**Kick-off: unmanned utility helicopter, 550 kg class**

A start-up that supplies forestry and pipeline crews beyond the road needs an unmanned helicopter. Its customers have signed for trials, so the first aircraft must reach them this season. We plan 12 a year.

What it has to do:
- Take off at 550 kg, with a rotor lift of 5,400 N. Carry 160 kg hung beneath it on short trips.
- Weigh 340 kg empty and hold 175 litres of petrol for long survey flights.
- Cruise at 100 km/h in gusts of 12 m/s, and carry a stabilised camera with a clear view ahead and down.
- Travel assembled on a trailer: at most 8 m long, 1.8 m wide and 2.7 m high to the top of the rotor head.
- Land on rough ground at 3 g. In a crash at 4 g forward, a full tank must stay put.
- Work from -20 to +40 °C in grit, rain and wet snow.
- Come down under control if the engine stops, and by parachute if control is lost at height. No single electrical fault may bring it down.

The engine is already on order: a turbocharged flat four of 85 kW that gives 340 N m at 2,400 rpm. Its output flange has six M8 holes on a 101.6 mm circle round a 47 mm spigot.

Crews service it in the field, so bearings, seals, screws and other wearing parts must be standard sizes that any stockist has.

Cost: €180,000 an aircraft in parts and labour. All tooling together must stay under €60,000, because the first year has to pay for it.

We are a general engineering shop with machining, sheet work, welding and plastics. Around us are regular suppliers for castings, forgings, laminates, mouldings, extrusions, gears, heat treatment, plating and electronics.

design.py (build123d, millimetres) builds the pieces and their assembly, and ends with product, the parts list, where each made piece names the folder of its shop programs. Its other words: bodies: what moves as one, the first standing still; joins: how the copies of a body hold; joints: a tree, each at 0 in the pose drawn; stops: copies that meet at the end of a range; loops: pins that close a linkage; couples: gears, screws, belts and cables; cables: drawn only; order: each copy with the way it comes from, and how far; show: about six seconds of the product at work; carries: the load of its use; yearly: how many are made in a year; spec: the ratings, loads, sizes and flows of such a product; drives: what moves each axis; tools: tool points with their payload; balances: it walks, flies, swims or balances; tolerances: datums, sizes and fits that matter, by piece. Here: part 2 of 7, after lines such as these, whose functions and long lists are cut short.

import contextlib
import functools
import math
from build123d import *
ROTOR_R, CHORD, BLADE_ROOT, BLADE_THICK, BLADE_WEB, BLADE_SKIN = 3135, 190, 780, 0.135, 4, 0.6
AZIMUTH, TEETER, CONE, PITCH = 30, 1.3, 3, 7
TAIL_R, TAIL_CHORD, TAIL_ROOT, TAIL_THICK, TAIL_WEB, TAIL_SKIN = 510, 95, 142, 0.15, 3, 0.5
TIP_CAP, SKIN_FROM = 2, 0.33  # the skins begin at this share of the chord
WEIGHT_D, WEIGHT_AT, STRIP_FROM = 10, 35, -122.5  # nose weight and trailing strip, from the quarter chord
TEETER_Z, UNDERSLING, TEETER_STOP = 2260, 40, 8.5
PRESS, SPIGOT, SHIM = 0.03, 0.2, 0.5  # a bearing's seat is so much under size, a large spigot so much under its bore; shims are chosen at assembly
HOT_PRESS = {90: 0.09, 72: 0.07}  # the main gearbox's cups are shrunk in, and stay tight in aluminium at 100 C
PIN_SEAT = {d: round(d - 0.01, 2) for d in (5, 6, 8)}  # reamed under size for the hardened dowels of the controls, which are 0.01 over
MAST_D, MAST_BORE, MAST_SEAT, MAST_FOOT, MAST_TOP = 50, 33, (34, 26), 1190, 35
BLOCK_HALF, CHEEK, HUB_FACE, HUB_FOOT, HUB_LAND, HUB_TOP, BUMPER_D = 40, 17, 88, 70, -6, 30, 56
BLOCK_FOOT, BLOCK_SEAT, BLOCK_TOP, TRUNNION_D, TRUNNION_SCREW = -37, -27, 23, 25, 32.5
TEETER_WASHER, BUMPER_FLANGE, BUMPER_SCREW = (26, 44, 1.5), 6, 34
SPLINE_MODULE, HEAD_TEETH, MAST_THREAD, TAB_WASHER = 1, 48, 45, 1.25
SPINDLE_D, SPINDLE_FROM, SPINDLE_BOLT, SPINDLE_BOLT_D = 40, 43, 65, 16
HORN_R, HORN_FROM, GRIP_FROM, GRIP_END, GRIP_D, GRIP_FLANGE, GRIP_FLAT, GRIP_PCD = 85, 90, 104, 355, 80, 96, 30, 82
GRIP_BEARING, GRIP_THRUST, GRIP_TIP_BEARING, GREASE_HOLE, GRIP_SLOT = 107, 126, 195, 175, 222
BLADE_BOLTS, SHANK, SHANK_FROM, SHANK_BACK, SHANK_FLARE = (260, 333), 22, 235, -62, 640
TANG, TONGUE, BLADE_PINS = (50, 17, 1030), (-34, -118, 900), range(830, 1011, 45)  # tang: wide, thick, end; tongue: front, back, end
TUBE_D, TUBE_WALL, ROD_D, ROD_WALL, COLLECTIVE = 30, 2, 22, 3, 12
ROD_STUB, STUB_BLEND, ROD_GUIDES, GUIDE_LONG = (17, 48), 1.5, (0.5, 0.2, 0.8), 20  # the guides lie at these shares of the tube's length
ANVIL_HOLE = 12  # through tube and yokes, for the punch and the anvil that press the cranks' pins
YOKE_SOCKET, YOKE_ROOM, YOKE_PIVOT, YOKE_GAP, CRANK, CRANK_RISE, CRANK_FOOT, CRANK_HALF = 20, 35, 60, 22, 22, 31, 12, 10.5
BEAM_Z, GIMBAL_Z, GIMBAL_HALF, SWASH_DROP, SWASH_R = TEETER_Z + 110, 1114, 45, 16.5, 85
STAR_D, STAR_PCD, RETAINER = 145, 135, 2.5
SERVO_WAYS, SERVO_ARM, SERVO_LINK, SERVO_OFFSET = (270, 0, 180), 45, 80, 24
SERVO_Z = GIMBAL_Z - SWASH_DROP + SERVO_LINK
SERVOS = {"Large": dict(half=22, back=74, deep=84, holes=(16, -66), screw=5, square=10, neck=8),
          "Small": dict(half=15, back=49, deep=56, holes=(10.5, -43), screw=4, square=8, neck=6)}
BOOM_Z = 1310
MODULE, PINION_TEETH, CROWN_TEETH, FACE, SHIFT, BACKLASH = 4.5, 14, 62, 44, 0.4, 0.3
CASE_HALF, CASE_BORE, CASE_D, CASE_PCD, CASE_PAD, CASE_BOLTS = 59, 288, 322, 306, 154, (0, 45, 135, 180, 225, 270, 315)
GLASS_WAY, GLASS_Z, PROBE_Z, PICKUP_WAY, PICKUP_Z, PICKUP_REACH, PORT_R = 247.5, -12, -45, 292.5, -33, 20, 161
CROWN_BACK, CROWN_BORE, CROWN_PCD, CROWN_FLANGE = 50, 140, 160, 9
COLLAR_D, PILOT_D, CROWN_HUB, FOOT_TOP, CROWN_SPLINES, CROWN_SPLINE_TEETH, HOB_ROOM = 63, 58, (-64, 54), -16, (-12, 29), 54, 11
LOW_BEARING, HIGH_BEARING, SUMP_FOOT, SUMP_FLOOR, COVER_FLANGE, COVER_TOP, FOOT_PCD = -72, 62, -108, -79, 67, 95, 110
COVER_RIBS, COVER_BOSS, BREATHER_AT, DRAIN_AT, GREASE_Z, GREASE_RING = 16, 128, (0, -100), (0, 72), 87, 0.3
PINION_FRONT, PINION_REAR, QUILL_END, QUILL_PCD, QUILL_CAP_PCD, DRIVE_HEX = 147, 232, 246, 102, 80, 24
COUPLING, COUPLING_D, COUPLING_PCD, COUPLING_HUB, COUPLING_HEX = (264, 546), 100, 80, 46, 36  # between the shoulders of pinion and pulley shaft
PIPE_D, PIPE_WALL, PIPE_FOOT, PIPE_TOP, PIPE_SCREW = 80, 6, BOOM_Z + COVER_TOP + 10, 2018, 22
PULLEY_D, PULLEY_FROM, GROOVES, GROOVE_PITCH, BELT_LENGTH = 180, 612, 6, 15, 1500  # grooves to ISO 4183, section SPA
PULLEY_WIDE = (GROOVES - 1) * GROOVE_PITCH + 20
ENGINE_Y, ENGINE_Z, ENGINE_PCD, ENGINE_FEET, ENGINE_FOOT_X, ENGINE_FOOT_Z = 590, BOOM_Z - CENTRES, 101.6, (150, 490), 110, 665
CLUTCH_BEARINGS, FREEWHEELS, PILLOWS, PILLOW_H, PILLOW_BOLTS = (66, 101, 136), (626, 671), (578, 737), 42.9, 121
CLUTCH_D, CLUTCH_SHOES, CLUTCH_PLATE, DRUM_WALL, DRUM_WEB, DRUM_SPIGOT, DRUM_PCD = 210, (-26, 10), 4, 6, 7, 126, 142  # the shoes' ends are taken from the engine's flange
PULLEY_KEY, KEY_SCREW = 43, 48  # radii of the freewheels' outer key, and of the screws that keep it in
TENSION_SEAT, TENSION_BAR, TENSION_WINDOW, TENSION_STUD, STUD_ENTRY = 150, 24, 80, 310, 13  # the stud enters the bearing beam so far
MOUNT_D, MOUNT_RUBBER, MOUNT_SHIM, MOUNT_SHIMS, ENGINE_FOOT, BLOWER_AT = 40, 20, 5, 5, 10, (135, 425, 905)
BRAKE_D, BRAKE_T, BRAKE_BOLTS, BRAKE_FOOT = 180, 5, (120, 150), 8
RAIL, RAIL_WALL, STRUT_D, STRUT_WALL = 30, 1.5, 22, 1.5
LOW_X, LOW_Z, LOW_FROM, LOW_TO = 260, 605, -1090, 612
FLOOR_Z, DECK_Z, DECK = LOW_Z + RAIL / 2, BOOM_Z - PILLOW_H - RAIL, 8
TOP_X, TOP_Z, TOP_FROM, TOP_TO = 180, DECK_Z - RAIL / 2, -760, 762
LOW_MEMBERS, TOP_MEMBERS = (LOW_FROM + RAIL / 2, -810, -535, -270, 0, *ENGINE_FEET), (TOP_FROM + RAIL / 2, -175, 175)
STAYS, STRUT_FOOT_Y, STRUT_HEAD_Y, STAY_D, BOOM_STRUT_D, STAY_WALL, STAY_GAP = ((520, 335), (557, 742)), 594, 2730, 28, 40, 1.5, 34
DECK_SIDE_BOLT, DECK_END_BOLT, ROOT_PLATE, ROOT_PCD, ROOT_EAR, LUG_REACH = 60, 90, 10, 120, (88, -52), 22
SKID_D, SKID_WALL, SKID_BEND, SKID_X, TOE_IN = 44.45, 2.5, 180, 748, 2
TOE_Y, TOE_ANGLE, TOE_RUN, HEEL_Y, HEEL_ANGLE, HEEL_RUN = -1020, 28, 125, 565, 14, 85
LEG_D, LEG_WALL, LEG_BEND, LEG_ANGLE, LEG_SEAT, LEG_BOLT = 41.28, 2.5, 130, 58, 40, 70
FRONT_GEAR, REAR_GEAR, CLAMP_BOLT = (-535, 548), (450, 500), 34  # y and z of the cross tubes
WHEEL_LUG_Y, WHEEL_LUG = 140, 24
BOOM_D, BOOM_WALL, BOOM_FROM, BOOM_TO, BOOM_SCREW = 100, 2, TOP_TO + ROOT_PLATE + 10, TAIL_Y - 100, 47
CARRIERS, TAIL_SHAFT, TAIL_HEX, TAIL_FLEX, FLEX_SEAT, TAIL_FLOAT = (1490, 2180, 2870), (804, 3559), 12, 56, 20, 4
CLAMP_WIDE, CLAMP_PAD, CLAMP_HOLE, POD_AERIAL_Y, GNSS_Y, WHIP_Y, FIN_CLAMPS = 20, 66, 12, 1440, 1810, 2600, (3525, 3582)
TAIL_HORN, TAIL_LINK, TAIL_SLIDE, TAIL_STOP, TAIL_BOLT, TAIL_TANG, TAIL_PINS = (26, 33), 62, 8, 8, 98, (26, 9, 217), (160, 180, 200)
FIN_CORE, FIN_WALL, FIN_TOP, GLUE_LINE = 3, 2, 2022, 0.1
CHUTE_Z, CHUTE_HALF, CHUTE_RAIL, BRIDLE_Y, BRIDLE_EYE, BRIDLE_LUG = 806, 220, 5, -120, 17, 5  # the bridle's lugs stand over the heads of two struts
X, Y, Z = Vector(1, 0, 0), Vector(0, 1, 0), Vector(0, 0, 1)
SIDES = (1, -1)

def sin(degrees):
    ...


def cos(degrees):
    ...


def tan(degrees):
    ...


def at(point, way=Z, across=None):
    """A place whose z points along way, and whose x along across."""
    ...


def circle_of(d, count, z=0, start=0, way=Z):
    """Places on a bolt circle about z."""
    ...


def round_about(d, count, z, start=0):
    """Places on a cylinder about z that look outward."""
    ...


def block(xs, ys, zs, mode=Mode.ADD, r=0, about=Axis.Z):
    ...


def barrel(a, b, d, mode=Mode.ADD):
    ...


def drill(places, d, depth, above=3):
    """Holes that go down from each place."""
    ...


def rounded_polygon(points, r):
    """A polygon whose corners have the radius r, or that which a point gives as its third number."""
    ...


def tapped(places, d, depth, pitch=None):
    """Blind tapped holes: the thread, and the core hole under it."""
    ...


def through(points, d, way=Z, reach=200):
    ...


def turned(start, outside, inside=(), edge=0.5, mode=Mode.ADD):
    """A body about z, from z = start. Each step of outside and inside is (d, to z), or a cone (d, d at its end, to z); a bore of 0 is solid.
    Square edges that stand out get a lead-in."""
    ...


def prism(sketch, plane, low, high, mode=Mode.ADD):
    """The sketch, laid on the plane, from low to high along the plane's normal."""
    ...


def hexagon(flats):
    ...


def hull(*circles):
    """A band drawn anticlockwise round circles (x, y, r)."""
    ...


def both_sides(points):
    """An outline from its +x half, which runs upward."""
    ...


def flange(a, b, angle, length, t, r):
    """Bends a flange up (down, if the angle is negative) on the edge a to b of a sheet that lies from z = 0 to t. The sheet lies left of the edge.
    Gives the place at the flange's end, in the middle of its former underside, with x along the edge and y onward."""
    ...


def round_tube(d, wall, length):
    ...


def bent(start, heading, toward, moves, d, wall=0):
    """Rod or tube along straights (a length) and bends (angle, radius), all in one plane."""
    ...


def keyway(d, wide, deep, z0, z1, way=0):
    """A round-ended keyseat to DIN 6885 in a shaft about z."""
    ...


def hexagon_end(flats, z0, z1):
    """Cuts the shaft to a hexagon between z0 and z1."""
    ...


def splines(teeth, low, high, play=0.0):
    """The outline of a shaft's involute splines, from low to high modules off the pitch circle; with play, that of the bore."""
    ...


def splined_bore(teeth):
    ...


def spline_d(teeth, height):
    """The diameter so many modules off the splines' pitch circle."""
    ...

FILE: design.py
@functools.cache
def make_bridle_lug():
    """Welded flat to the longeron's outer wall, so that the pull runs in that wall's plane."""
    with BuildPart() as lug:
        prism(rounded_polygon(both_sides([(34, 2 - RAIL, 3), (34, 4, 10), (17, BRIDLE_EYE + 22, 18)]), 0), Plane.XY, 0, BRIDLE_LUG)
        through([(0, BRIDLE_EYE, 0)], 14)
    return lug.part


def make_root_plate():
    foot = DECK_Z - BOOM_Z
    with BuildPart() as plate:
        prism(rounded_polygon(both_sides([(102, foot, 3), (102, 30, 20), (50, 70, 12), (11, 70, 3), (11, -12, 10)]), 0), Plane.XY, 0, ROOT_PLATE)
        drill(circle_of(ROOT_PCD, 6, ROOT_PLATE), 8, ROOT_PLATE)
        through([(k * ROOT_EAR[0], ROOT_EAR[1], 0) for k in SIDES], 6)
    return plate.part


@functools.cache
def make_root_gusset():
    with BuildPart() as gusset:
        prism(rounded_polygon([(0, 0), (46, 0), (46, 6), (6, 66), (0, 66)], 0), Plane.XY, 0, 3)
    return gusset.part


def stay_tube(d, length):
    with BuildPart() as tube:
        round_tube(d, STAY_WALL, length)
        through([(0, 0, 34), (0, 0, length - 34)], 5.3, X)
    return tube.part


def stay_ends(foot_y, head, side=1):
    """Centres of a stay's two rod ends; each lies on a washer."""
    return Vector(side * (LOW_X + RAIL / 2 + 7.6), foot_y, LOW_Z), Vector(side * (head[0] + 7.6), head[1], head[2])


def rear_stay_ends(k, side=1):
    return stay_ends(STAYS[k][0], (TOP_X + RAIL / 2, STAYS[k][1], TOP_Z), side)


def boom_strut_ends(side=1):
    return stay_ends(STRUT_FOOT_Y, (CLAMP_PAD, STRUT_HEAD_Y, BOOM_Z - CLAMP_HOLE), side)


def stay_length(ends):
    return (ends[1] - ends[0]).length - 2 * STAY_GAP


@functools.cache
def make_rear_stay():
    return stay_tube(STAY_D, stay_length(rear_stay_ends(0)))


@functools.cache
def make_boom_strut():
    return stay_tube(BOOM_STRUT_D, stay_length(boom_strut_ends()))


def tube_plug(d):
    with BuildPart() as plug:
        turned(-44, [(d - 2 * STAY_WALL - 0.35, 0), (d, 2), (d, 16, 6)])
        tapped([at((0, 0, 6))], 8, 22)
        through([(0, 0, -34)], 5.3, X)
    return plug.part


@functools.cache
def make_stay_plug():
    return tube_plug(STAY_D)


@functools.cache
def make_strut_plug():
    return tube_plug(BOOM_STRUT_D)


# ---------------------------------------------------------------- landing gear
RAKE = math.degrees(math.asin(tan(TOE_IN) / tan(LEG_ANGLE)))  # the cross tubes lean so far that the legs stand square to the skids


def gear_foot(gear, side=1):
    """Where a leg meets the skid's axis: z along the leg, y along the skid."""
    y = gear[0] - (gear[1] - SKID_D / 2) * tan(RAKE)
    leg = Vector(-side * cos(LEG_ANGLE), sin(LEG_ANGLE) * sin(RAKE), sin(LEG_ANGLE) * cos(RAKE))
    return at((side * (SKID_X + (y - FRONT_GEAR[0]) * tan(TOE_IN)), y, SKID_D / 2), leg, Vector(side * sin(TOE_IN), cos(TOE_IN), 0).cross(leg) * side)


def gear_place(gear):
    return Pos(0, *gear) * Rot(-RAKE, 0, 0)


def cross_tube_path(gear):
    foot = (gear_place(gear).inverse() * gear_foot(gear)).position
    slant, corner = -foot.Z / sin(LEG_ANGLE), LEG_BEND * tan(LEG_ANGLE / 2)
    leg, top = slant - LEG_SEAT - corner, 2 * (foot.X - slant * cos(LEG_ANGLE) - corner)
    heading = Vector(-cos(LEG_ANGLE), 0, sin(LEG_ANGLE))
    return foot + heading * LEG_SEAT, heading, Vector(-sin(LEG_ANGLE), 0, -cos(LEG_ANGLE)), [leg, (LEG_ANGLE, LEG_BEND), top, (LEG_ANGLE, LEG_BEND), leg]


def cross_tube(gear):
    with BuildPart() as tube:
        bent(*cross_tube_path(gear), LEG_D, LEG_WALL)
        drill([gear_place(gear).inverse() * gear_foot(gear, k) * at((0, 25, LEG_BOLT), Y) for k in SIDES], 8.2, 50)
    return tube.part


def make_front_cross_tube():
    return cross_tube(FRONT_GEAR)


def make_rear_cross_tube():
    return cross_tube(REAR_GEAR)


def skid_place(side):
    return Pos(side * SKID_X, FRONT_GEAR[0], SKID_D / 2) * Rot(0, 0, -side * TOE_IN)


def skid_path():
    heading = Vector(0, cos(TOE_ANGLE), -sin(TOE_ANGLE))
    start = Vector(0, TOE_Y - FRONT_GEAR[0] - SKID_BEND * sin(TOE_ANGLE), SKID_BEND * (1 - cos(TOE_ANGLE))) - heading * TOE_RUN
    return start, heading, Vector(0, sin(TOE_ANGLE), cos(TOE_ANGLE)), [TOE_RUN, (TOE_ANGLE, SKID_BEND), HEEL_Y - TOE_Y, (HEEL_ANGLE, SKID_BEND), HEEL_RUN]


def skid_ends():
    heel = Vector(0, HEEL_Y - FRONT_GEAR[0] + SKID_BEND * sin(HEEL_ANGLE), SKID_BEND * (1 - cos(HEEL_ANGLE)))
    way = Vector(0, cos(HEEL_ANGLE), sin(HEEL_ANGLE))
    return at(skid_path()[0], -skid_path()[1]), at(heel + way * HEEL_RUN, way)


def skid_fittings(side):
    """Both sockets, and the lug for a ground wheel."""
    return [gear_foot(FRONT_GEAR, side), gear_foot(REAR_GEAR, side), skid_place(side) * Pos(0, WHEEL_LUG_Y - FRONT_GEAR[0])]


def skid(side):
    with BuildPart() as tube:
        bent(*skid_path(), SKID_D, SKID_WALL)
        drill([skid_place(side).inverse() * place * at((25, 0, 0), X) for place in skid_fittings(side)], 6.2, 50)
    return tube.part


def make_left_skid():
    return skid(1)


def make_right_skid():
    return skid(-1)


SOCKET_FLAT = 26.5


@functools.cache
def make_skid_socket():
    saddle = SKID_D / 2 + 0.03
    with BuildPart() as socket:
        turned(-9, [(58, 28), (58, LEG_D, LEG_SEAT), (LEG_D - 2 * LEG_WALL - 0.5, 95)])
        prism(hull((0, -40, saddle), (0, 0, saddle)), Plane.XZ, -40, 40, Mode.SUBTRACT)
        for k in SIDES:
            block(sorted((k * SOCKET_FLAT, k * 40)), (-40, 40), (-10, LEG_SEAT), Mode.SUBTRACT)
        through([(0, 0, 0)], 6.2, X)
        through([(0, 0, LEG_BOLT)], 8.2, Y)
    return socket.part


@functools.cache
def make_wheel_lug():
    """A ground wheel's lever hooks into its eye."""
    saddle = SKID_D / 2 + 0.03
    with BuildPart() as lug:
        prism(rounded_polygon(both_sides([(SOCKET_FLAT, -9), (SOCKET_FLAT, 62, 7)]), 0), Plane.XZ, -WHEEL_LUG / 2, WHEEL_LUG / 2)
        prism(hull((0, -40, saddle), (0, 0, saddle)), Plane.XZ, -40, 40, Mode.SUBTRACT)
        block((-18, 18), (-40, 40), (29, 54), Mode.SUBTRACT, r=6.5, about=Axis.Y)
        through([(0, 0, 0)], 6.2, X)
    return lug.part


def saddle(gear):
    high = LOW_Z - RAIL / 2 - gear[1]
    with BuildPart() as piece:
        prism(rounded_polygon(both_sides([(CLAMP_BOLT + 12, 0.5), (CLAMP_BOLT + 12, high)]), 2), Plane.XY, 0, 20)
        through([(0, 0, 0)], LEG_D)
        through([(k * CLAMP_BOLT, 0, 10) for k in SIDES], 9, Y)
    return piece.part


@functools.cache
def make_front_saddle():
    return saddle(FRONT_GEAR)


@functools.cache
def make_rear_saddle():
    return saddle(REAR_GEAR)


@functools.cache
def make_cargo_clamp():
    """The cap of a cross tube's clamp, with an eye for slung loads."""
    with BuildPart() as cap:
        prism(rounded_polygon(both_sides([(16, -76, 15), (16, -42, 10), (22, -28, 10), (22, -15, 4.2), (CLAMP_BOLT + 12, -15, 2), (CLAMP_BOLT + 12, -0.5)]), 0), Plane.XY, 0, 20)
        through([(0, 0, 0)], LEG_D)
        through([(0, -58, 0)], 14)
        through([(k * (CLAMP_BOLT), 0, 10) for k in SIDES], 9, Y)
    return cap.part


# ---------------------------------------------------------------- bevel gears
def bevel_flank(m, teeth, mate, shift):
    """Cone distance, pitch angle, and the points of one flank of a gap at the large end, from root to tip. The apex is the origin, the axis z, the gap lies toward x."""
    angle, cone = math.degrees(math.atan2(teeth, mate)), m * math.hypot(teeth, mate) / 2
    pitch = m * teeth / 2 / cos(angle)
    base, root, tip = pitch * cos(20), pitch - m * (1.25 - shift), pitch + m * (1.08 + shift)
    involute = lambda r: math.tan(a := math.acos(min(base / r, 1))) - a
    points = []
    for r in (root + (tip - root) * k / 8 for k in range(9)):
        turn = ((math.pi * m / 2 - 2 * shift * m * tan(20) + BACKLASH * m / 8) / 2 / pitch + involute(r) - involute(pitch)) / cos(angle)
        points.append(Vector(r * cos(angle) * math.cos(turn), r * cos(angle) * math.sin(turn), cone / cos(angle) - r * sin(angle)))
    return cone, angle, points


def bevel(m, teeth, mate, face, shift, back):
    """A straight bevel gear: the toothed cone, and behind it the (r, z) points of its body, from the back cone round to the small end."""
    cone, angle, flank = bevel_flank(m, teeth, mate, shift)
    along, up, small = Vector(sin(angle), 0, cos(angle)), Vector(cos(angle), 0, -sin(angle)), 1 - face / cone
    tip, heel = along * cone + up * (m * (1 + shift)), along * cone - up * (m * (1.75 - shift))
    toe = [Vector(back[-1][0], 0, heel.Z * small), heel * small] if back[-1][0] else [Vector(0, 0, tip.Z * small)]
    outline = [*toe, tip * small, tip, heel, *(Vector(r, 0, z) for r, z in back)]
    add(Solid.revolve(Face(Wire.make_polygon(outline)), 360, Axis.Z))

    def section(distance):
        one = [p * (distance / p.dot(along)) for p in flank]
        other = [Vector(p.X, -p.Y, p.Z) for p in one]
        crest = (one[-1] + other[-1]) / 2 + up * m
        return Wire([Edge.make_spline(one), Edge.make_line(one[-1], crest), Edge.make_line(crest, other[-1]), Edge.make_spline(other), Edge.make_line(other[0], one[0])])

    gap = Solid.make_loft([section(cone - face - 2), section(cone + 2)], ruled=True)
    add([gap.rotate(Axis.Z, 360 * k / teeth) for k in range(teeth)], mode=Mode.SUBTRACT)


# ---------------------------------------------------------------- main gearbox
# Shims behind the pinion and under both cups set mesh and preload. The flanges and plugs of both gearboxes are sealed with anaerobic sealant.
MAST_TIGHT = BOOM_Z + HIGH_BEARING + 22 - MAST_FOOT  # so far up, the mast is ground tight for its taper bearing
QUILL_BEARING = 24.25


def make_crown_wheel():
    with BuildPart() as wheel:
        bevel(MODULE, CROWN_TEETH, PINION_TEETH, FACE, -SHIFT, [(135, CROWN_BACK - 8.5), (135, CROWN_BACK - 0.5), (134.5, CROWN_BACK), (CROWN_BORE / 2 + 0.5, CROWN_BACK), (CROWN_BORE / 2, CROWN_BACK - 0.5)])
        drill(circle_of(CROWN_PCD, 8, CROWN_BACK), 8, 30)
    return wheel.part


def make_pinion_shaft():
    end = COUPLING[0] + COUPLING_HEX - 0.5
    with BuildPart() as shaft:
        bevel(MODULE, PINION_TEETH, CROWN_TEETH, FACE, SHIFT, [(24.5, 141.5), (24.5, PINION_FRONT - SHIM), (0, PINION_FRONT - SHIM)])
        turned(PINION_FRONT - 1, [(35.02, PINION_REAR - 3), (27.5, PINION_REAR), (30, QUILL_END - 2), (28, COUPLING[0]), (27.5, end)])
        fillet(shaft.edges().filter_by(GeomType.CIRCLE).filter_by(lambda e: abs(e.radius - 17.51) + abs(e.arc_center.Z - PINION_FRONT + SHIM) < 0.001), 0.8)
        hexagon_end(DRIVE_HEX, COUPLING[0], end + 1)
        tapped([at((0, 0, end))], 8, 18)
    return shaft.part


def case_bolts(z, way=Z):
    return [Rot(0, 0, a) * at((CASE_PCD / 2, 0, z), way) for a in CASE_BOLTS]


def case_port(way, z):
    return Rot(0, 0, way) * at((PORT_R, 0, z), X)


def quill_bolts(z):
    """Screws of the pinion's housing, as the case sees them."""
    return [at((0, 0, 0), Y, X) * p for p in circle_of(QUILL_PCD, 4, z, 45)]


def make_gearbox_case():
    with BuildPart() as case:
        with BuildSketch() as plan:
            Circle(CASE_BORE / 2 + 6)
            with Locations(*[p.position for p in case_bolts(0)]):
                Circle(8.5)
            with Locations((0, CASE_PAD - 15)):
                Rectangle(96, 30)
            with Locations(*[Rot(0, 0, a) * Pos(PORT_R - 10, 0) for a in (GLASS_WAY, PICKUP_WAY)]):
                Rectangle(20, 26)
            fillet([v for v in plan.vertices() if abs(math.hypot(v.X, v.Y) - CASE_BORE / 2 - 6) < 0.01 and v.Y ** 2 > 1], 10.5)
        prism(plan.sketch, Plane.XY, -CASE_HALF, CASE_HALF)
        through([(0, 0, 0)], CASE_BORE)
        drill([at((0, CASE_PAD, 0), Y)], 84, 30)
        tapped(quill_bolts(CASE_PAD), 8, 9)
        tapped(case_bolts(CASE_HALF) + case_bolts(-CASE_HALF, -Z), 8, 20)
        drill([case_port(GLASS_WAY, z) for z in (PROBE_Z, GLASS_Z)], 16, 22)
        drill([case_port(PICKUP_WAY, PICKUP_Z)], 12, 22)
    return case.part


def make_gearbox_sump():
    deck, seat = DECK_Z + DECK - BOOM_Z, LOW_BEARING - 21.75 - SHIM
    with BuildPart() as sump:
        turned(SUMP_FOOT, [(104, SUMP_FLOOR), (196, deck), (CASE_D, -CASE_HALF), (CASE_BORE - SPIGOT, -55)],
               [(58, SUMP_FOOT + 3), (72, SUMP_FOOT + 11), (80, seat), (90 - HOT_PRESS[90], SUMP_FLOOR + 8), (180, -61), (CASE_BORE - 12, -55)], edge=0.3)
        drill(case_bolts(-CASE_HALF), 9, 10)
        drill([at((*DRAIN_AT, SUMP_FLOOR), -Z)], 16, 9)
    return sump.part


def grease_port():
    return at((COVER_BOSS / 2, 0, GREASE_Z), X)


def make_gearbox_cover():
    """Its ribs carry the rotor's lift, and are the gearbox's cooling fins. The upper bearing lies above the oil, so it and its seal run in grease, fed through the boss."""
    seat = 90 - HOT_PRESS[90]
    with BuildSketch() as ribs:
        Circle(COVER_BOSS / 2)
        with PolarLocations(100, COVER_RIBS, 180 / COVER_RIBS):
            RectangleRounded(84, 5, 2)
        fillet([v for v in ribs.vertices() if abs(math.hypot(v.X, v.Y) - COVER_BOSS / 2) < 0.01 and abs(v.Y) > 1], 6.5)
    with BuildPart() as cover:
        turned(55, [(CASE_BORE - SPIGOT, CASE_HALF), (CASE_D, COVER_FLANGE)], edge=0.3)
        prism(ribs.sketch, Plane.XY, COVER_FLANGE, COVER_TOP - 4)
        turned(COVER_FLANGE, [(COVER_BOSS, COVER_TOP), (84, COVER_TOP + 3)], edge=0.3)
        turned(55, [(CASE_BORE - 12, CASE_HALF), (seat + 1, seat, CASE_HALF + 0.5), (seat, HIGH_BEARING + 21.75 + SHIM), (80, 87), (72, COVER_TOP + 3)], edge=0, mode=Mode.SUBTRACT)
        drill(case_bolts(COVER_FLANGE), 9, 10)
        tapped(circle_of(FOOT_PCD, 8, COVER_TOP, 22.5), 6, 12)
        drill([at((*BREATHER_AT, COVER_FLANGE))], 16, 9, above=0)
        drill([grease_port()], 6, 8)
        drill([grease_port()], 5, 32)
    return cover.part


def make_crown_hub():
    """Shrunk onto the pilots of the mast and of its foot, between their collars; its splines drive the mast."""
    (low, high), (start, end), seat = CROWN_HUB, CROWN_SPLINES, PILOT_D - 0.05
    with BuildPart() as hub:
        turned(low, [(76, 90, -CROWN_BACK - CROWN_FLANGE), (174, -CROWN_BACK), (CROWN_BORE - 0.03, -43), (110, 72, -32), (72, high)],
               [(seat, start), (spline_d(CROWN_SPLINE_TEETH, -0.9), end), (seat, high)], edge=0.3)
        prism(splined_bore(CROWN_SPLINE_TEETH), Plane.XY, start - 1, end + 1, Mode.SUBTRACT)
        drill(circle_of(CROWN_PCD, 8, -CROWN_BACK, -AZIMUTH), 8.2, CROWN_FLANGE)
    return hub.part


def make_mast_foot():
    """Runs in the lower bearing and its seal."""
    box = BOOM_Z - MAST_FOOT
    with BuildPart() as foot:
        turned(0, [(MAST_D + 0.02, box + LOW_BEARING), (COLLAR_D, box + CROWN_HUB[0]), (PILOT_D, box + FOOT_TOP)], edge=0.3)
        through([(0, 0, 0)], MAST_BORE)
        drill([at((0, 0, 0), -Z)], *MAST_SEAT)
    return foot.part


def mast_splines():
    """Teeth, and both ends, of the splines for the crown wheel and for the head."""
    box, head = BOOM_Z - MAST_FOOT, TEETER_Z - MAST_FOOT
    return (CROWN_SPLINE_TEETH, box + CROWN_SPLINES[0], box + CROWN_SPLINES[1]), (HEAD_TEETH, head + BLOCK_SEAT + HOB_ROOM, head + BLOCK_TOP - 3.5)


def make_mast():
    """Splined at both ends. The nut at its top takes the rotor's lift, and its collar hands it to the gearbox's upper bearing."""
    box, head, (crown, top) = BOOM_Z - MAST_FOOT, TEETER_Z - MAST_FOOT, mast_splines()
    length = head + MAST_TOP
    with BuildPart() as mast:
        turned(crown[1], [(spline_d(crown[0], 0.9), crown[2]), (spline_d(crown[0], -1.5), crown[2] + HOB_ROOM), (PILOT_D, box + CROWN_HUB[1]), (COLLAR_D, box + HIGH_BEARING - GREASE_RING),
                          (MAST_D + 0.02, MAST_TIGHT), (MAST_D, head + BLOCK_SEAT), (spline_d(top[0], -1.5), top[1]), (spline_d(top[0], 0.9), top[2]),
                          (MAST_THREAD - 2.2, top[2] + 2.5), (MAST_THREAD, length)], edge=0.3)
        drill([at((0, 0, length))], MAST_BORE, length)
        for teeth, low, high in (crown, top):
            prism(Face(Wire.make_circle(COLLAR_D), [splines(teeth, -1.25, 1)]), Plane.XY, low - 1, high + 1, Mode.SUBTRACT)
        drill([at((0, 0, length))], *MAST_SEAT)
        drill(round_about(MAST_D, 2, head, 90), 8.5, 12)
    return mast.part


def make_pinion_housing():
    with BuildPart() as housing:
        turned(PINION_FRONT - 2, [(83.97, CASE_PAD), (116, CASE_PAD + 12), (88, QUILL_END)], [(72 - HOT_PRESS[72], PINION_FRONT + QUILL_BEARING), (64, PINION_REAR - QUILL_BEARING), (72 - HOT_PRESS[72], QUILL_END)])
        drill(circle_of(QUILL_PCD, 4, CASE_PAD + 12, 45), 9, 12)
        tapped(circle_of(QUILL_CAP_PCD, 4, QUILL_END), 4, 10)
    return housing.part


def make_pinion_cap():
    with BuildPart() as cap:
        turned(-3, [(71.95, 0), (88, 6), (54, 12)], [(40, 9), (32, 12)])
        drill(circle_of(QUILL_CAP_PCD, 4, 6), 4.5, 6)
    return cap.part


def deck_bolts():
    return [(k * TOP_X, j * DECK_SIDE_BOLT) for k in SIDES for j in SIDES] + [(k * DECK_END_BOLT, j * TOP_MEMBERS[2]) for k in SIDES for j in SIDES]


def make_gearbox_deck():
    with BuildPart() as deck:
        x, y = TOP_X + RAIL / 2, TOP_MEMBERS[2] + RAIL / 2
        prism(rounded_polygon(both_sides([(DECK_END_BOLT + 20, -y), (x, -DECK_SIDE_BOLT - 20), (x, y)]), 15), Plane.XY, 0, DECK)  # its square end roofs the firewall's tunnel
        through([(0, 0, 0)], 200)
        through(deck_bolts() + [p.position for p in case_bolts(0)], 9)
        through([p.position for way in SERVO_WAYS for p in bracket_screws(way)], 6, reach=2000)
    return deck.part


def make_standpipe_foot():
    with BuildPart() as foot:
        turned(0, [(128, 8), (94, 60)], [(84.05, 4), (72, 10), (PIPE_D + 0.1, 60)])
        drill(circle_of(FOOT_PCD, 8, 8, 22.5), 6.6, 8)
        drill(round_about(94, 4, 10 + PIPE_SCREW), 6.6, 10)
    return foot.part


def make_standpipe():
    with BuildPart() as pipe:
        round_tube(PIPE_D, PIPE_WALL, PIPE_TOP - PIPE_FOOT)
        drill(round_about(PIPE_D, 4, PIPE_SCREW), 6, 10)
        drill(round_about(PIPE_D, 4, PIPE_TOP - PIPE_FOOT - PIPE_SCREW), 6.6, 10)
    return pipe.part


def make_mast_collar():
    with BuildPart() as collar:
        turned(-36, [(PIPE_D - 2 * PIPE_WALL - 0.7, 0), (PIPE_D, 96, 6), (96, 28)], [(54, 8), (70, 10), (80 - PRESS, 28)])
        drill(round_about(PIPE_D - 2 * PIPE_WALL, 4, -PIPE_SCREW), 6, 12)
    return collar.part


# ---------------------------------------------------------------- belt drive
BELT_TOP, BELT_HIGH, BELT_ANGLE, GROOVE_DEEP = 12.7, 10, 38, 14
RIM_D = PULLEY_D + 5.5


def groove_middles():
    return [10 + GROOVE_PITCH * k for k in range(GROOVES)]


def pulley_rim():
    steps, floor = [], BELT_TOP / 2 - GROOVE_DEEP * tan(BELT_ANGLE / 2)
    for z in groove_middles():
        steps += [(RIM_D, z - BELT_TOP / 2), (RIM_D, RIM_D - 2 * GROOVE_DEEP, z - floor), (RIM_D - 2 * GROOVE_DEEP, z + floor), (RIM_D - 2 * GROOVE_DEEP, RIM_D, z + BELT_TOP / 2)]
    return [*steps, (RIM_D, PULLEY_WIDE)]


def key_screws():
    return [at((KEY_SCREW, 0, FREEWHEELS[0] - PULLEY_FROM), -Z), at((KEY_SCREW, 0, FREEWHEELS[1] + 22 - PULLEY_FROM))]


def make_upper_pulley():
    with BuildPart() as pulley:
        turned(0, pulley_rim(), [(146, FREEWHEELS[0] - PULLEY_FROM), (79.95, FREEWHEELS[0] + 22 - PULLEY_FROM), (70, FREEWHEELS[1] - PULLEY_FROM), (79.95, FREEWHEELS[1] + 22 - PULLEY_FROM), (146, PULLEY_WIDE)])
        drill(circle_of(118, 10, PULLEY_WIDE, 18), 24, PULLEY_WIDE)
        block((0, PULLEY_KEY + 0.1), (-5.02, 5.02), (0, PULLEY_WIDE), Mode.SUBTRACT)
        tapped(key_screws(), 5, 12)
    return pulley.part


def drum_screws():
    return circle_of(DRUM_PCD, 8, PULLEY_FROM - ENGINE_Y - DRUM_WEB / 2, 0, -Z)


def make_clutch_pulley():
    first, second = (z + ENGINE_Y - PULLEY_FROM for z in CLUTCH_BEARINGS[:2])
    with BuildPart() as pulley:
        turned(0, pulley_rim(), [(DRUM_SPIGOT, first), (62 - PRESS, first + 16), (56, second), (62 - PRESS, PULLEY_WIDE)])
        drill(circle_of(100, 9, PULLEY_WIDE), 24, PULLEY_WIDE - first + 1)
        tapped(circle_of(DRUM_PCD, 8, 0, 0, -Z), 6, 14)
    return pulley.part


def make_clutch_drum():
    """Stands ahead of the pulley, round the engine's flange, where the air takes its heat."""
    back = PULLEY_FROM - ENGINE_Y
    with BuildPart() as drum:
        turned(CLUTCH_SHOES[0] - 2, [(CLUTCH_D + 2 * DRUM_WALL, back), (DRUM_SPIGOT - 0.03, back + 4)], [(CLUTCH_D, back - DRUM_WEB), (DRUM_PCD + 14, back - DRUM_WEB / 2), (DRUM_SPIGOT - 6, back + 4)])
        drill(drum_screws(), 6.6, DRUM_WEB)
    return drum.part

def make_clutch_shaft():
    hub, end = PULLEY_FROM - ENGINE_Y, CLUTCH_BEARINGS[2] + BEARINGS["2206"][2]
    with BuildPart() as shaft:
        turned(0, [(124, 10), (48, hub), (40, CLUTCH_BEARINGS[0]), (30, end - 3), (22.5, end), (25, end + 12)], [(47, 5), (0, end + 12)])  # Rotax flange: spigot 47, six M8 on 101.6
        drill(circle_of(ENGINE_PCD, 6, 10), 8.2, 10)
    return shaft.part


@functools.cache
def make_clutch_spacer():
    with BuildPart() as spacer:
        turned(0, [(38, CLUTCH_BEARINGS[1] - CLUTCH_BEARINGS[0] - 16)], [(30.1, CLUTCH_BEARINGS[1] - CLUTCH_BEARINGS[0] - 16)], edge=0.3)
    return spacer.part


def make_tension_housing():
    """The stud jacks it down to tighten the belt. For a change of belt the stud is screwed down into the window, clear of the beam."""
    with BuildPart() as housing:
        prism(hull((0, 0, 40), (18, TENSION_SEAT - 6, 6), (-18, TENSION_SEAT - 6, 6)), Plane.XY, -13, 13)
        block((-13, 13), (TENSION_SEAT - TENSION_BAR - TENSION_WINDOW, TENSION_SEAT - TENSION_BAR), (-13, 13), Mode.SUBTRACT, r=5)
        through([(0, 0, 0)], 56)
        drill([at((0, 0, 13))], 62 - PRESS, 21)
        drill([at((0, TENSION_SEAT, 0), Y)], 16, TENSION_BAR + 1)
    return housing.part


def make_input_shaft():
    first, last, start = FREEWHEELS[0], FREEWHEELS[1] + 22, COUPLING[1] - COUPLING_HEX + 0.5
    with BuildPart() as shaft:
        turned(start, [(27.5, COUPLING[1]), (29.5, PILLOWS[0] - 26), (30.01, first - 12), (50, first), (40, last - 3), (32.5, last), (35, last + 12), (30.01, TOP_TO - 1), (13.7, TAIL_SHAFT[0] - TAIL_FLOAT)])
        hexagon_end(DRIVE_HEX, start - 1, COUPLING[1])
        hexagon_end(TAIL_HEX, TAIL_SHAFT[0] - 30 - TAIL_FLOAT, TAIL_SHAFT[0])
        keyway(40, 12, 5, first - 6, last + 6)
        tapped([at((0, 0, start), -Z)], 8, 18)
    return shaft.part


def make_freewheel_spacer():
    """Between the freewheels' inner races, so that the nut's force passes by their balls."""
    length = FREEWHEELS[1] - FREEWHEELS[0] - 22
    with BuildPart() as spacer:
        turned(0, [(52, length)], [(40.1, length)], edge=0.3)
        block((0, 23.4), (-6.1, 6.1), (0, length), Mode.SUBTRACT)
    return spacer.part


@functools.cache
def make_coupling_hub():
    """Drawn against its shaft's shoulder by an end screw; the disc coupling drops in between two of them."""
    with BuildPart() as hub:
        turned(0, [(44, COUPLING_HUB - 8), (COUPLING_D, COUPLING_HUB)], [(DRIVE_HEX, COUPLING_HEX), (32, COUPLING_HUB)])
        prism(hexagon(DRIVE_HEX + 0.02), Plane.XY, 0, COUPLING_HEX, Mode.SUBTRACT)
        drill(circle_of(COUPLING_PCD, 3, COUPLING_HUB), 8.05, 8)
        drill(circle_of(COUPLING_PCD, 3, COUPLING_HUB, 60), 15, 8)  # room for the heads of the disc pack's other bolts
    return hub.part


def make_brake_disc():
    """Sits on the rear coupling hub, ahead of the freewheel, under the heads of the coupling's bolts."""
    with BuildPart() as disc:
        turned(0, [(BRAKE_D, BRAKE_T)], [(44.2, BRAKE_T)], edge=0)
        drill(circle_of(COUPLING_PCD, 3, BRAKE_T), 8.2, BRAKE_T)
        drill(circle_of(COUPLING_PCD, 3, BRAKE_T, 60), 15, BRAKE_T)
    return disc.part


@functools.cache
def make_end_washer():
    with BuildPart() as washer:
        turned(0, [(31.5, 3)], [(8.5, 3)], edge=0)
    return washer.part


@functools.cache
def make_mount_shim():
    """Five lie under each engine mount. As the belt stretches they are pulled out, and the engine goes down square."""
    with BuildPart() as shim:
        block((-25, 25), (-MOUNT_D / 2, MOUNT_D / 2), (0, MOUNT_SHIM), r=5)
        prism(hull((0, 0, 4.25), (30, 0, 4.25)), Plane.XY, 0, MOUNT_SHIM, Mode.SUBTRACT)
    return shim.part


@functools.cache
def make_mount_sleeve():
    with BuildPart() as sleeve:
        turned(0, [(13.9, 2 * MOUNT_RUBBER + ENGINE_FOOT)], [(8.5, 2 * MOUNT_RUBBER + ENGINE_FOOT)], edge=0.3)
    return sleeve.part


@functools.cache
def make_mount_washer():
    with BuildPart() as washer:
        turned(0, [(MOUNT_D, 3)], [(8.5, 3)], edge=0)
    return washer.part


# ---------------------------------------------------------------- main head
HUB_INSIDE = (BUMPER_D / 2 + HUB_FOOT * sin(TEETER_STOP)) / cos(TEETER_STOP)
FEATHER = Rot(0, -CONE, 0) * Pos(0, 0, -UNDERSLING)  # x is the feathering axis of the blade on the hub's +x side
SPAN = at((0, 0, 0), X, Y)  # lays a turned piece along x
HUB_GAP = BLOCK_HALF + TEETER_WASHER[2] + 0.05  # from the mast to each cheek of the hub


def bumper_screws(z):
    return [at((0, k * BUMPER_SCREW, z), -Z) for k in SIDES]


def cheek_plugs():
    return [at((0, k * (HUB_GAP + CHEEK / 2), HUB_TOP)) for k in SIDES]


def trunnion_screws():
    return [at((0, k * TRUNNION_SCREW, BLOCK_TOP - 6.5)) for k in SIDES]


def make_trunnion_block():
    """Splines hand it the mast's torque. The mast nut clamps it onto the mast's shoulder, and takes the rotor's lift."""
    with BuildPart() as piece:
        block((-31, 31), (-BLOCK_HALF, BLOCK_HALF), (BLOCK_FOOT, BLOCK_TOP), r=10)
        turned(BLOCK_FOOT, [(MAST_D + 0.03, BLOCK_SEAT), (spline_d(HEAD_TEETH, -0.9), BLOCK_TOP)], edge=0, mode=Mode.SUBTRACT)
        prism(splined_bore(HEAD_TEETH), Plane.XY, BLOCK_FOOT, BLOCK_TOP, Mode.SUBTRACT)
        through([(0, 0, 0)], TRUNNION_D, Y)
        drill(trunnion_screws(), 6.6, 16)
        drill(trunnion_screws(), 11, 0, above=7)
        tapped(bumper_screws(BLOCK_FOOT), 5, 12)
    return piece.part


@functools.cache
def make_trunnion():
    """Plugs into the block, where a screw keeps it. The hub teeters on a needle bearing, which its head keeps from creeping out; its tip turns the collective tube."""
    seat = HUB_GAP + CHEEK
    with BuildPart() as pin:
        turned(TUBE_D / 2 - TUBE_WALL + 0.2, [(8, MAST_D / 2 + 0.5), (TRUNNION_D - 0.02, seat), (30, seat + 1), (40, seat + 3)], edge=0.3)
        tapped([at((0, TRUNNION_D / 2, TRUNNION_SCREW), Y)], 6, 14)
        tapped([at((0, 0, seat + 3))], 8, 10)  # for a puller
    return pin.part


def make_teeter_bumper():
    """Screwed to the underside of the trunnion block, so that it can't slide down the mast."""
    seat = BLOCK_FOOT - BUMPER_FLANGE
    with BuildPart() as sleeve:
        turned(-HUB_FOOT - 12, [(BUMPER_D, seat)])
        prism(hull((0, -BUMPER_SCREW, 6), (0.5, 0, BUMPER_D / 2), (0, BUMPER_SCREW, 6), (-0.5, 0, BUMPER_D / 2)), Plane.XY, seat, BLOCK_FOOT)
        through([(0, 0, 0)], MAST_D + 0.1)
        drill(bumper_screws(seat), 5.3, BUMPER_FLANGE)
    return sleeve.part


def spindle_bolt():
    """On the hub's land. The bolt's hole is reamed through hub and spindle together."""
    return Pos((FEATHER * Pos(SPINDLE_BOLT, 0)).position.X, 0, HUB_LAND)


def make_hub():
    inner, outer = HUB_GAP, HUB_GAP + CHEEK
    face = (FEATHER * Pos(HUB_FACE, 0)).position
    face_x = lambda z: face.X - (z - face.Z) * tan(CONE)
    ends = [Rot(0, 0, a) * FEATHER * SPAN * Pos(0, 0, HUB_FACE) for a in (0, 180)]
    with BuildPart() as hub:
        prism(rounded_polygon(both_sides([(face_x(-HUB_FOOT), -HUB_FOOT, 2), (face_x(HUB_LAND), HUB_LAND, 2), (46, HUB_LAND, 10.5), (21, HUB_TOP, 20)]), 0), Plane.XZ, -outer, outer)
        prism(rounded_polygon(both_sides([(44, -outer - 1), (95, -31), (95, 31), (44, outer + 1)]), 0), Plane.XY, -80, 40, Mode.INTERSECT)
        block((-HUB_INSIDE, HUB_INSIDE), (-inner, inner), (-80, 40), Mode.SUBTRACT, r=8.5)
        through([(0, 0, 0)], BEARINGS["4905"][1] - PRESS, Y)
        drill(cheek_plugs(), 6, 12)  # grease ways to the needle bearings
        drill(ends, SPINDLE_D - 0.02, HUB_FACE - SPINDLE_FROM)
        drill(ends, 24, HUB_FACE - HUB_INSIDE + 6)
        through([(Rot(0, 0, a) * spindle_bolt()).position for a in (0, 180)], SPINDLE_BOLT_D + 0.02)
    return hub.part


@functools.cache
def make_spindle():
    """Shrunk into the hub on a plain seat, which takes the bending; a fitted bolt across the seat takes the blade's pull."""
    collar = GRIP_THRUST + THRUSTS["81208"][2]
    bolt = (FEATHER * SPAN).inverse() * spindle_bolt()
    with BuildPart() as spindle:
        turned(SPINDLE_FROM, [(SPINDLE_D + 0.02, collar), (60, collar + 10), (36, GRIP_TIP_BEARING), (30.02, GRIP_TIP_BEARING + 13.5)])
        drill([bolt], SPINDLE_BOLT_D + 0.02, HUB_FOOT)
    return spindle.part


@functools.cache
def make_thrust_spacer():
    length = GRIP_THRUST - GRIP_BEARING - BEARINGS["1008"][2]
    with BuildPart() as ring:
        turned(0, [(67.9, length)], [(54, length)], edge=0.3)
    return ring.part


@functools.cache
def make_pitch_horn():
    """Closes the grip, takes the blade's pull to the thrust bearing, and carries the horn's pin."""
    thick = GRIP_FROM - HORN_FROM
    with BuildPart() as horn:
        prism(hull((0, 0, GRIP_FLANGE / 2), (HORN_R, UNDERSLING, 13)), Plane.XY, 0, thick)
        barrel((0, 0, thick), (0, 0, GRIP_BEARING - HORN_FROM), 67.95)
        through([(0, 0, 0)], SPINDLE_D + 1)
        drill([at((0, 0, GRIP_BEARING - HORN_FROM))], 58, 3)
        drill([at((0, 0, thick))], 52, 7)  # for the grease seal
        drill(circle_of(GRIP_PCD, 8, 0, PITCH, -Z), 6.6, thick)
        drill(circle_of(GRIP_PCD, 8, 0, PITCH, -Z), 10.5, 6.5)
        through([(HORN_R, UNDERSLING, 0)], 10)
    return horn.part


@functools.cache
def make_horn_pin():
    with BuildPart() as pin:
        turned(4.5, [(9, 8), (9, 18, 45), (18, HORN_FROM), (7.8, HORN_FROM + 2.5), (10, GRIP_FROM)], edge=0.3)
        tapped([at((0, 0, 4.5), -Z)], 6, 14)
        through([(0, 0, 58)], 4, X)
    return pin.part


@functools.cache
def make_grip():
    slot = SHANK / 2 + 0.03
    with BuildPart() as grip:
        turned(GRIP_FROM, [(GRIP_FLANGE, GRIP_FROM + 18), (GRIP_FLANGE, GRIP_D, GRIP_FROM + 30), (GRIP_D, GRIP_END - 10), (GRIP_D, 68, GRIP_END)],
               [(68, GRIP_THRUST + 31), (55, GRIP_TIP_BEARING + 14), (45, GRIP_TIP_BEARING + 17), (0, GRIP_END)])
        prism(hull((0, GRIP_SLOT + slot, slot), (0, GRIP_END + 20, slot)), Plane.YZ, -50, 50, Mode.SUBTRACT)
        for k in SIDES:
            prism(rounded_polygon([(k * GRIP_FLAT, GRIP_SLOT + 18, 20), (k * GRIP_FLAT, GRIP_END + 5), (k * 48, GRIP_END + 5), (k * 48, GRIP_SLOT - 12)], 0), Plane.YZ, -50, 50, Mode.SUBTRACT)
        through([(0, 0, z) for z in BLADE_BOLTS], 12.05, Y)
        tapped(circle_of(GRIP_PCD, 8, GRIP_FROM, 0, -Z), 6, 14)
        drill([at((GRIP_D / 2, 0, GREASE_HOLE), X)], 10, 16)
    return grip.part


# These have an extruded spar and two thin skins bonded to a foam core, with their weight near the quarter chord
MAIN_FOIL, TAIL_FOIL = (CHORD, BLADE_THICK, BLADE_SKIN), (TAIL_CHORD, TAIL_THICK, TAIL_SKIN)


def skin_line(chord, thick, skin):
    """Where the upper skin's outer face begins and ends, and its outward normal. The quarter chord is the origin, and the nose points to +x."""
    knee, tail = Vector(chord * (0.25 - SKIN_FROM), 0.48 * thick * chord), Vector(-0.75 * chord, skin + 0.02)
    return knee, tail, Z.cross(knee - tail).normalized()


def skin_slope(foil):
    out = skin_line(*foil)[2]
    return round(math.degrees(math.atan2(-out.X, out.Y)), 3)


def blade_outline(foil, *behind):
    """A symmetrical nose that runs out into the skins' line, and what lies behind it, given by its upper half."""
    (chord, thick, _), (knee, tail, _) = foil, skin_line(*foil)
    nose = Edge.make_bezier(Vector(chord / 4, 0), Vector(chord / 4, thick * chord / 3), knee + (knee - tail) / 4, knee)
    return Wire([nose, *Wire.make_polygon([knee, *behind, *(Vector(p.X, -p.Y) for p in (*behind[::-1], knee))], close=False).edges(), nose.mirror(Plane.XZ)])


def spar_back(tang, web):
    return -tang[0] / 2 - 0.25 - web


def spar_section(foil, tang, web, *holes):
    """A solid nose, a room for the root's tang, and a rebate for each skin."""
    (knee, tail, out), (x, y) = skin_line(*foil), (tang[0] / 2 + 0.25, tang[1] / 2 + 0.15)
    rebate = knee - out * (foil[2] + GLUE_LINE)
    end = rebate + (tail - knee) * ((spar_back(tang, web) - rebate.X) / (tail.X - knee.X))
    return Face(blade_outline(foil, rebate, end), [Wire.make_polygon(both_sides([(x, -y), (x, y)])), *holes])


def wedge(foil, front, back, under=None):
    """The section from front to back that lies so far under the skins' outer faces; left out, that of what is bonded between them."""
    knee, _, out = skin_line(*foil)
    half = lambda x: knee.Y - ((foil[2] + GLUE_LINE if under is None else under) + (x - knee.X) * out.X) / out.Y
    return Face(Wire.make_polygon([(back, -half(back)), (front, -half(front)), (front, half(front)), (back, half(back))]))


def main_section():
    return spar_section(MAIN_FOIL, TANG, BLADE_WEB, Wire.make_circle(WEIGHT_D / 2 + 0.15, Plane((WEIGHT_AT, 0, 0))))


def core_section():
    return wedge(MAIN_FOIL, spar_back(TANG, BLADE_WEB) - GLUE_LINE, STRIP_FROM + GLUE_LINE)


def strip_section():
    return wedge(MAIN_FOIL, STRIP_FROM, 3.5 - 0.75 * CHORD)


def tail_core_section():
    return wedge(TAIL_FOIL, spar_back(TAIL_TANG, TAIL_WEB) - GLUE_LINE, 5 - 0.75 * TAIL_CHORD)


def tail_section():
    return spar_section(TAIL_FOIL, TAIL_TANG, TAIL_WEB)


def skin_places(foil):
    """Of the upper and the lower skin, on a blade whose span is x and whose nose points to +y."""
    knee, _, out = skin_line(*foil)
    inner = knee - out * foil[2]
    return at((0, inner.X, inner.Y), (0, out.X, out.Y), X), at((0, knee.X, -knee.Y), (0, -out.X, out.Y), X)


def blade_skin(foil, root, tip):
    knee, tail, _ = skin_line(*foil)
    with BuildPart() as skin:
        block((root, tip - TIP_CAP), (-(knee - tail).length, -0.2), (0, foil[2]))
    return skin.part


def along_span(section, root, tip):
    with BuildPart() as piece:
        prism(section, Plane.YZ, root, tip - TIP_CAP)
    return piece.part


def tip_cap(foil):
    with BuildPart() as cap:
        prism(Face(blade_outline(foil, skin_line(*foil)[1])), Plane.XY, 0, TIP_CAP)
        through([(0, 0)], 2.5)  # lets water out of the spar
    return cap.part


def shank_section():
    """A round nose and two flats for the grip, which run out into the skins' faces."""
    nose, back = CHORD / 4 - SHANK / 2, STRIP_FROM - 8
    with BuildSketch() as section:
        add(hull((nose, 0, SHANK / 2), (back - SHANK, 0, SHANK / 2)))
        add(wedge(MAIN_FOIL, CHORD / 2, back, 0), mode=Mode.INTERSECT)
    return section.sketch


@functools.cache
def make_blade_shank():
    """Wide, so that the rotor is stiff in its plane, and thick, so that the blade at rest clears the tail rotor. Its tang is bonded and pinned in the spar, its tongue between the skins."""
    (wide, thick, end), (front, back, tip), slot = TANG, TONGUE, (-TANG[0] / 2 - TONGUE[0]) / 2
    plan = [(SHANK_FROM, SHANK_BACK + 22, 8), (GRIP_END + 20, SHANK_BACK, 100), (SHANK_FLARE, SHANK_BACK, 100), (BLADE_ROOT - 12, STRIP_FROM - 6, 10), (BLADE_ROOT, STRIP_FROM - 6), (BLADE_ROOT, CHORD), (SHANK_FROM, CHORD)]
    with BuildPart() as shank:
        prism(shank_section(), Plane.YZ, SHANK_FROM, BLADE_ROOT)
        prism(rounded_polygon(plan, 0), Plane.XY, -SHANK, SHANK, Mode.INTERSECT)
        block((BLADE_ROOT, end), (-wide / 2, wide / 2), (-thick / 2, thick / 2))
        prism(wedge(MAIN_FOIL, front, back), Plane.YZ, BLADE_ROOT, tip)
        through([(BLADE_ROOT, y, 0) for y in (wide / 2 + slot, front + slot, back - slot)], 2 * slot)  # reliefs at the corners
        through([(x, 0, 0) for x in BLADE_BOLTS], 12.05)
        through([(x, 0, 0) for x in BLADE_PINS], 10)
    return shank.part


@functools.cache
def make_main_spar():
    with BuildPart() as spar:
        prism(main_section(), Plane.YZ, BLADE_ROOT, ROTOR_R - TIP_CAP)
        through([(x, 0, 0) for x in BLADE_PINS], 10)
    return spar.part


@functools.cache
def make_nose_weight():
    return along_span(Face(Wire.make_circle(WEIGHT_D / 2, Plane((WEIGHT_AT, 0, 0)))), BLADE_ROOT + 1, ROTOR_R)


@functools.cache
def make_main_core():
    return along_span(core_section(), TONGUE[2] + 0.5, ROTOR_R)


@functools.cache
def make_trailing_strip():
    return along_span(strip_section(), BLADE_ROOT + 0.2, ROTOR_R)


@functools.cache
def make_main_skin():
    return blade_skin(MAIN_FOIL, BLADE_ROOT, ROTOR_R)


@functools.cache
def make_main_tip_cap():
    return tip_cap(MAIN_FOIL)


# ---------------------------------------------------------------- pitch controls
TUBE_FOOT, TUBE_TOP = GIMBAL_Z + YOKE_PIVOT - YOKE_SOCKET, BEAM_Z - YOKE_PIVOT + YOKE_SOCKET
ROD_END, ROD_PIN = CRANK_RISE + STUB_BLEND + 0.5, YOKE_PIVOT - YOKE_SOCKET / 2  # from each pivot
ROD_FOOT, ROD_TOP = GIMBAL_Z + ROD_END, BEAM_Z - ROD_END
ROCKER_HALF = YOKE_GAP / 2 - 1.05


def make_collective_tube():
    """Ground along its whole length, for the mast's bushes and the yokes' sockets."""
    length, slot = TUBE_TOP - TUBE_FOOT, TEETER_Z - TUBE_FOOT
    with BuildPart() as tube:
        round_tube(TUBE_D, TUBE_WALL, length)
        prism(hull((0, slot - COLLECTIVE + 0.05, 4.05), (0, slot + COLLECTIVE - 0.05, 4.05)), Plane.XZ, -20, 20, Mode.SUBTRACT)
        for d, way in ((ANVIL_HOLE, X), (6.1, Y)):  # to press the cranks' pins, and for the yokes' screws
            through([(0, 0, YOKE_SOCKET / 2), (0, 0, length - YOKE_SOCKET / 2)], d, way)
    return tube.part


def make_cyclic_rod():
    """The cranks load it off its axis, so it fills the collective tube, has no weld, and is held straight by three guides."""
    length, (d, deep) = ROD_TOP - ROD_FOOT, ROD_STUB
    with BuildPart() as rod:
        round_tube(ROD_D, ROD_WALL, length)
        drill([at((0, 0, 0), -Z), at((0, 0, length))], d, deep + 2)
        through([(0, 0, ROD_PIN - ROD_END), (0, 0, length + ROD_END - ROD_PIN)], PIN_SEAT[5], X)
    return rod.part


@functools.cache
def make_rod_guide():
    with BuildPart() as guide:
        turned(0, [(TUBE_D - 2 * TUBE_WALL + 0.08, GUIDE_LONG)], [(ROD_D + 1.8, GUIDE_LONG)], edge=0.3)
    return guide.part


def make_tube_guide():
    """Steadies the middle of the collective tube in the mast's bore."""
    with BuildPart() as guide:
        turned(0, [(MAST_BORE - 0.4, GUIDE_LONG)], [(TUBE_D + 0.05, GUIDE_LONG)], edge=0.3)
    return guide.part


@functools.cache
def make_control_yoke():
    with BuildPart() as yoke:
        turned(0, [(44, YOKE_PIVOT + 11)], [(TUBE_D + 0.05, YOKE_SOCKET), (ROD_D + 2.5, YOKE_ROOM), (20, YOKE_PIVOT + 11)])
        prism(rounded_polygon([(-YOKE_GAP / 2, 23, 4.2), (YOKE_GAP / 2, 23, 4.2), (YOKE_GAP / 2, 80), (-YOKE_GAP / 2, 80)], 0), Plane.XZ, -30, 30, Mode.SUBTRACT)
        for k in SIDES:
            prism(rounded_polygon([(k * 19, 30, 8.5), (k * 19, 80), (k * 36, 80), (k * 36, 30)], 0), Plane.XZ, -30, 30, Mode.SUBTRACT)
        drill([at((19, 0, YOKE_PIVOT), X)], 8.05, 12)
        drill([at((-19, 0, YOKE_PIVOT), -X)], 6, 12)
        drill(round_about(44, 2, YOKE_SOCKET / 2, 90), 6, 10)
        through([(0, 0, YOKE_SOCKET / 2)], ANVIL_HOLE, X)  # the crank's pin goes in at one side, and an anvil backs the rod from the other
    return yoke.part


@functools.cache
def make_cyclic_crank():
    """One piece with its stub, which is pressed and pinned into the rod. The pin lies in the plane where the stub isn't bent."""
    d, deep = ROD_STUB
    with BuildPart() as crank:
        prism(rounded_polygon([(-12, 0), (CRANK + 7, 0, 3), (CRANK + 7, CRANK_FOOT), (-12, CRANK_FOOT, 3)], 0), Plane.YZ, -CRANK_HALF, CRANK_HALF)
        prism(rounded_polygon([(0, 1), (CRANK + 4, 1), (CRANK + 7, 4), (CRANK + 7, CRANK_RISE + 7, 6.5), (CRANK - 7, CRANK_RISE + 7, 6.5), (CRANK - 7, CRANK_FOOT, 5.2), (0, CRANK_FOOT)], 0), Plane.YZ, -4, 4)
        turned(CRANK_RISE - ROD_END - deep, [(d + 0.02, 1)])
        fillet(crank.edges().filter_by(GeomType.CIRCLE).filter_by(lambda e: e.is_closed and abs(e.arc_center.Z) < 0.001), STUB_BLEND)
        through([(0, CRANK, CRANK_RISE)], 8, X)
        through([(0, 0, CRANK_RISE - ROD_PIN)], PIN_SEAT[5], X)
    return crank.part


def rocker_features():
    """What the beam and the gimbal share: the pivot's bore, and the slot and pin of the crank."""
    block((-4.5, 4.5), (CRANK - 11, CRANK + 11), (-12, 12), Mode.SUBTRACT, r=3.2)
    through([(0, 0, 0)], 10, X)
    through([(0, CRANK, 0)], PIN_SEAT[6], X)


def make_walking_beam():
    with BuildPart() as beam:
        prism(hull((-HORN_R, 0, 7.5), (0, -0.5, 9.5), (HORN_R, 0, 7.5), (0, 0.5, 9.5)), Plane.YZ, -ROCKER_HALF, ROCKER_HALF)
        rocker_features()
        for k in SIDES:
            block((-4.5, 4.5), sorted((k * (HORN_R - 15), k * (HORN_R + 15))), (-12, 12), Mode.SUBTRACT, r=3.2)
        through([(0, k * HORN_R, 0) for k in SIDES], 6.1, X)
    return beam.part


def make_gimbal():
    with BuildPart() as gimbal:
        prism(rounded_polygon(both_sides([(6, -GIMBAL_HALF), (ROCKER_HALF, 4 - GIMBAL_HALF), (ROCKER_HALF, GIMBAL_HALF - 4), (6, GIMBAL_HALF)]), 0), Plane.XY, -9, 9)
        rocker_features()
        drill([at((0, GIMBAL_HALF, 0), Y)], 6, 14)
        tapped([at((0, -GIMBAL_HALF, 0), -Y)], 6, 13)
    return gimbal.part


def make_swash_ring():
    seat = 6.5 - SWASH_DROP
    with BuildPart() as ring:
        turned(seat - 21.5, [(100, seat - 16.15), (96.5, seat - 13), (100, seat), (107, seat + 1), (2 * GIMBAL_HALF + 19.9, 9)], [(91.6, 9)], edge=0.3)
        drill(round_about(110, 2, 0, 90), 10, 12)
    return ring.part


def star_screws(z):
    return circle_of(STAR_PCD, 6, z, 15)


def make_swash_star():
    lug = SWASH_R - 8
    corners = lambda way: [(0, 0, STAR_D / 2), *((*tuple((Rot(0, 0, way) * Pos(lug - 1, y)).position)[:2], 1) for y in (-7, 7))]
    with BuildPart() as star:
        prism(hull(*[corner for way in sorted(SERVO_WAYS) for corner in corners(way)]), Plane.XY, -9, 6.5)
        turned(-9, [(119, -6.5), (125 - PRESS, 6.5)], edge=0, mode=Mode.SUBTRACT)
        drill([Rot(0, 0, a) * at((lug, 0, 0), X) for a in SERVO_WAYS], 6, 16)
        drill(star_screws(6.5), 4, 16)
    return star.part


def make_swash_retainer():
    """Clamps the bearing's outer ring onto the star's lip."""
    with BuildPart() as retainer:
        turned(0, [(STAR_D, RETAINER)], [(119, RETAINER)], edge=0)
        drill(star_screws(RETAINER), 4.5, RETAINER)
    return retainer.part


def servo_place(way):
    """The output face of a swashplate servo: x outward, y up."""
    return Rot(0, 0, way) * at((SWASH_R + SERVO_ARM, SERVO_OFFSET, SERVO_Z), -Y, X)


def servo_holes(size):
    near, far = SERVOS[size]["holes"]
    return [(k * near, y) for k in SIDES for y in (near, far)]


def bracket_screws(way):
    return [servo_place(way) * at((k * 14, DECK_Z - SERVO_Z - 4, -34), -Y) for k in SIDES]


@functools.cache
def make_servo_bracket():
    top = DECK_Z - SERVO_Z - 9
    with BuildPart() as bracket:
        prism(rounded_polygon(both_sides([(25, -76, 6), (25, top)]), 0), Plane.XY, 0, 4)
        flange((25, top), (-25, top), -90, 42, 4, 5)
        through([(0, 0, 0)], 28)
        through(servo_holes("Large"), 5.5)
        drill([servo_place(0).inverse() * p for p in bracket_screws(0)], 6.6, 5)
    return bracket.part


@functools.cache
def make_servo_arm():
    with BuildPart() as arm:
        prism(hull((0, 0, 13), (-SERVO_ARM, 0, 7.5)), Plane.XY, 0, 8)
        block((-5.02, 5.02), (-5.02, 5.02), (0, 8), Mode.SUBTRACT)
        through([(-SERVO_ARM, 0, 0)], 6)
    return arm.part


def make_guide_link():
    """The front servo's link has this long hinge in place of a rod end, so the fixed ring can't turn."""
    with BuildPart() as link:
        prism(rounded_polygon(both_sides([(8, -30, 1), (8, 8, 7.5)]), 0), Plane.XY, -7.95, 7.95)
        through([(0, 0, 0)], 8.05)
        tapped([at((0, -30, 0), -Y)], 6, 13)
    return link.part


@functools.cache
def make_ball_spacer():
    with BuildPart() as spacer:
        turned(0, [(9, 3.5)], [(6.1, 3.5)], edge=0.2)
    return spacer.part


def throttle_posts():
    return [(k * 30, -16) for k in SIDES]


def make_throttle_plate():
    with BuildPart() as plate:
        prism(rounded_polygon(both_sides([(16, -52), (40, -24), (40, -8), (16, 18)]), 6), Plane.XY, 0, 3)
        through([(0, 0, 0)], 17)
        through(servo_holes("Small"), 4.5)
        through(throttle_posts(), 6.6)
    return plate.part


# ---------------------------------------------------------------- boom and tail drive
BOOM_BORE = BOOM_D - 2 * BOOM_WALL


def boom_screws():
    """About the boom's own axis, from its root."""
    return round_about(BOOM_D, 6, BOOM_SCREW, 30) + round_about(BOOM_D, 6, BOOM_TO - BOOM_FROM - BOOM_SCREW, 30)
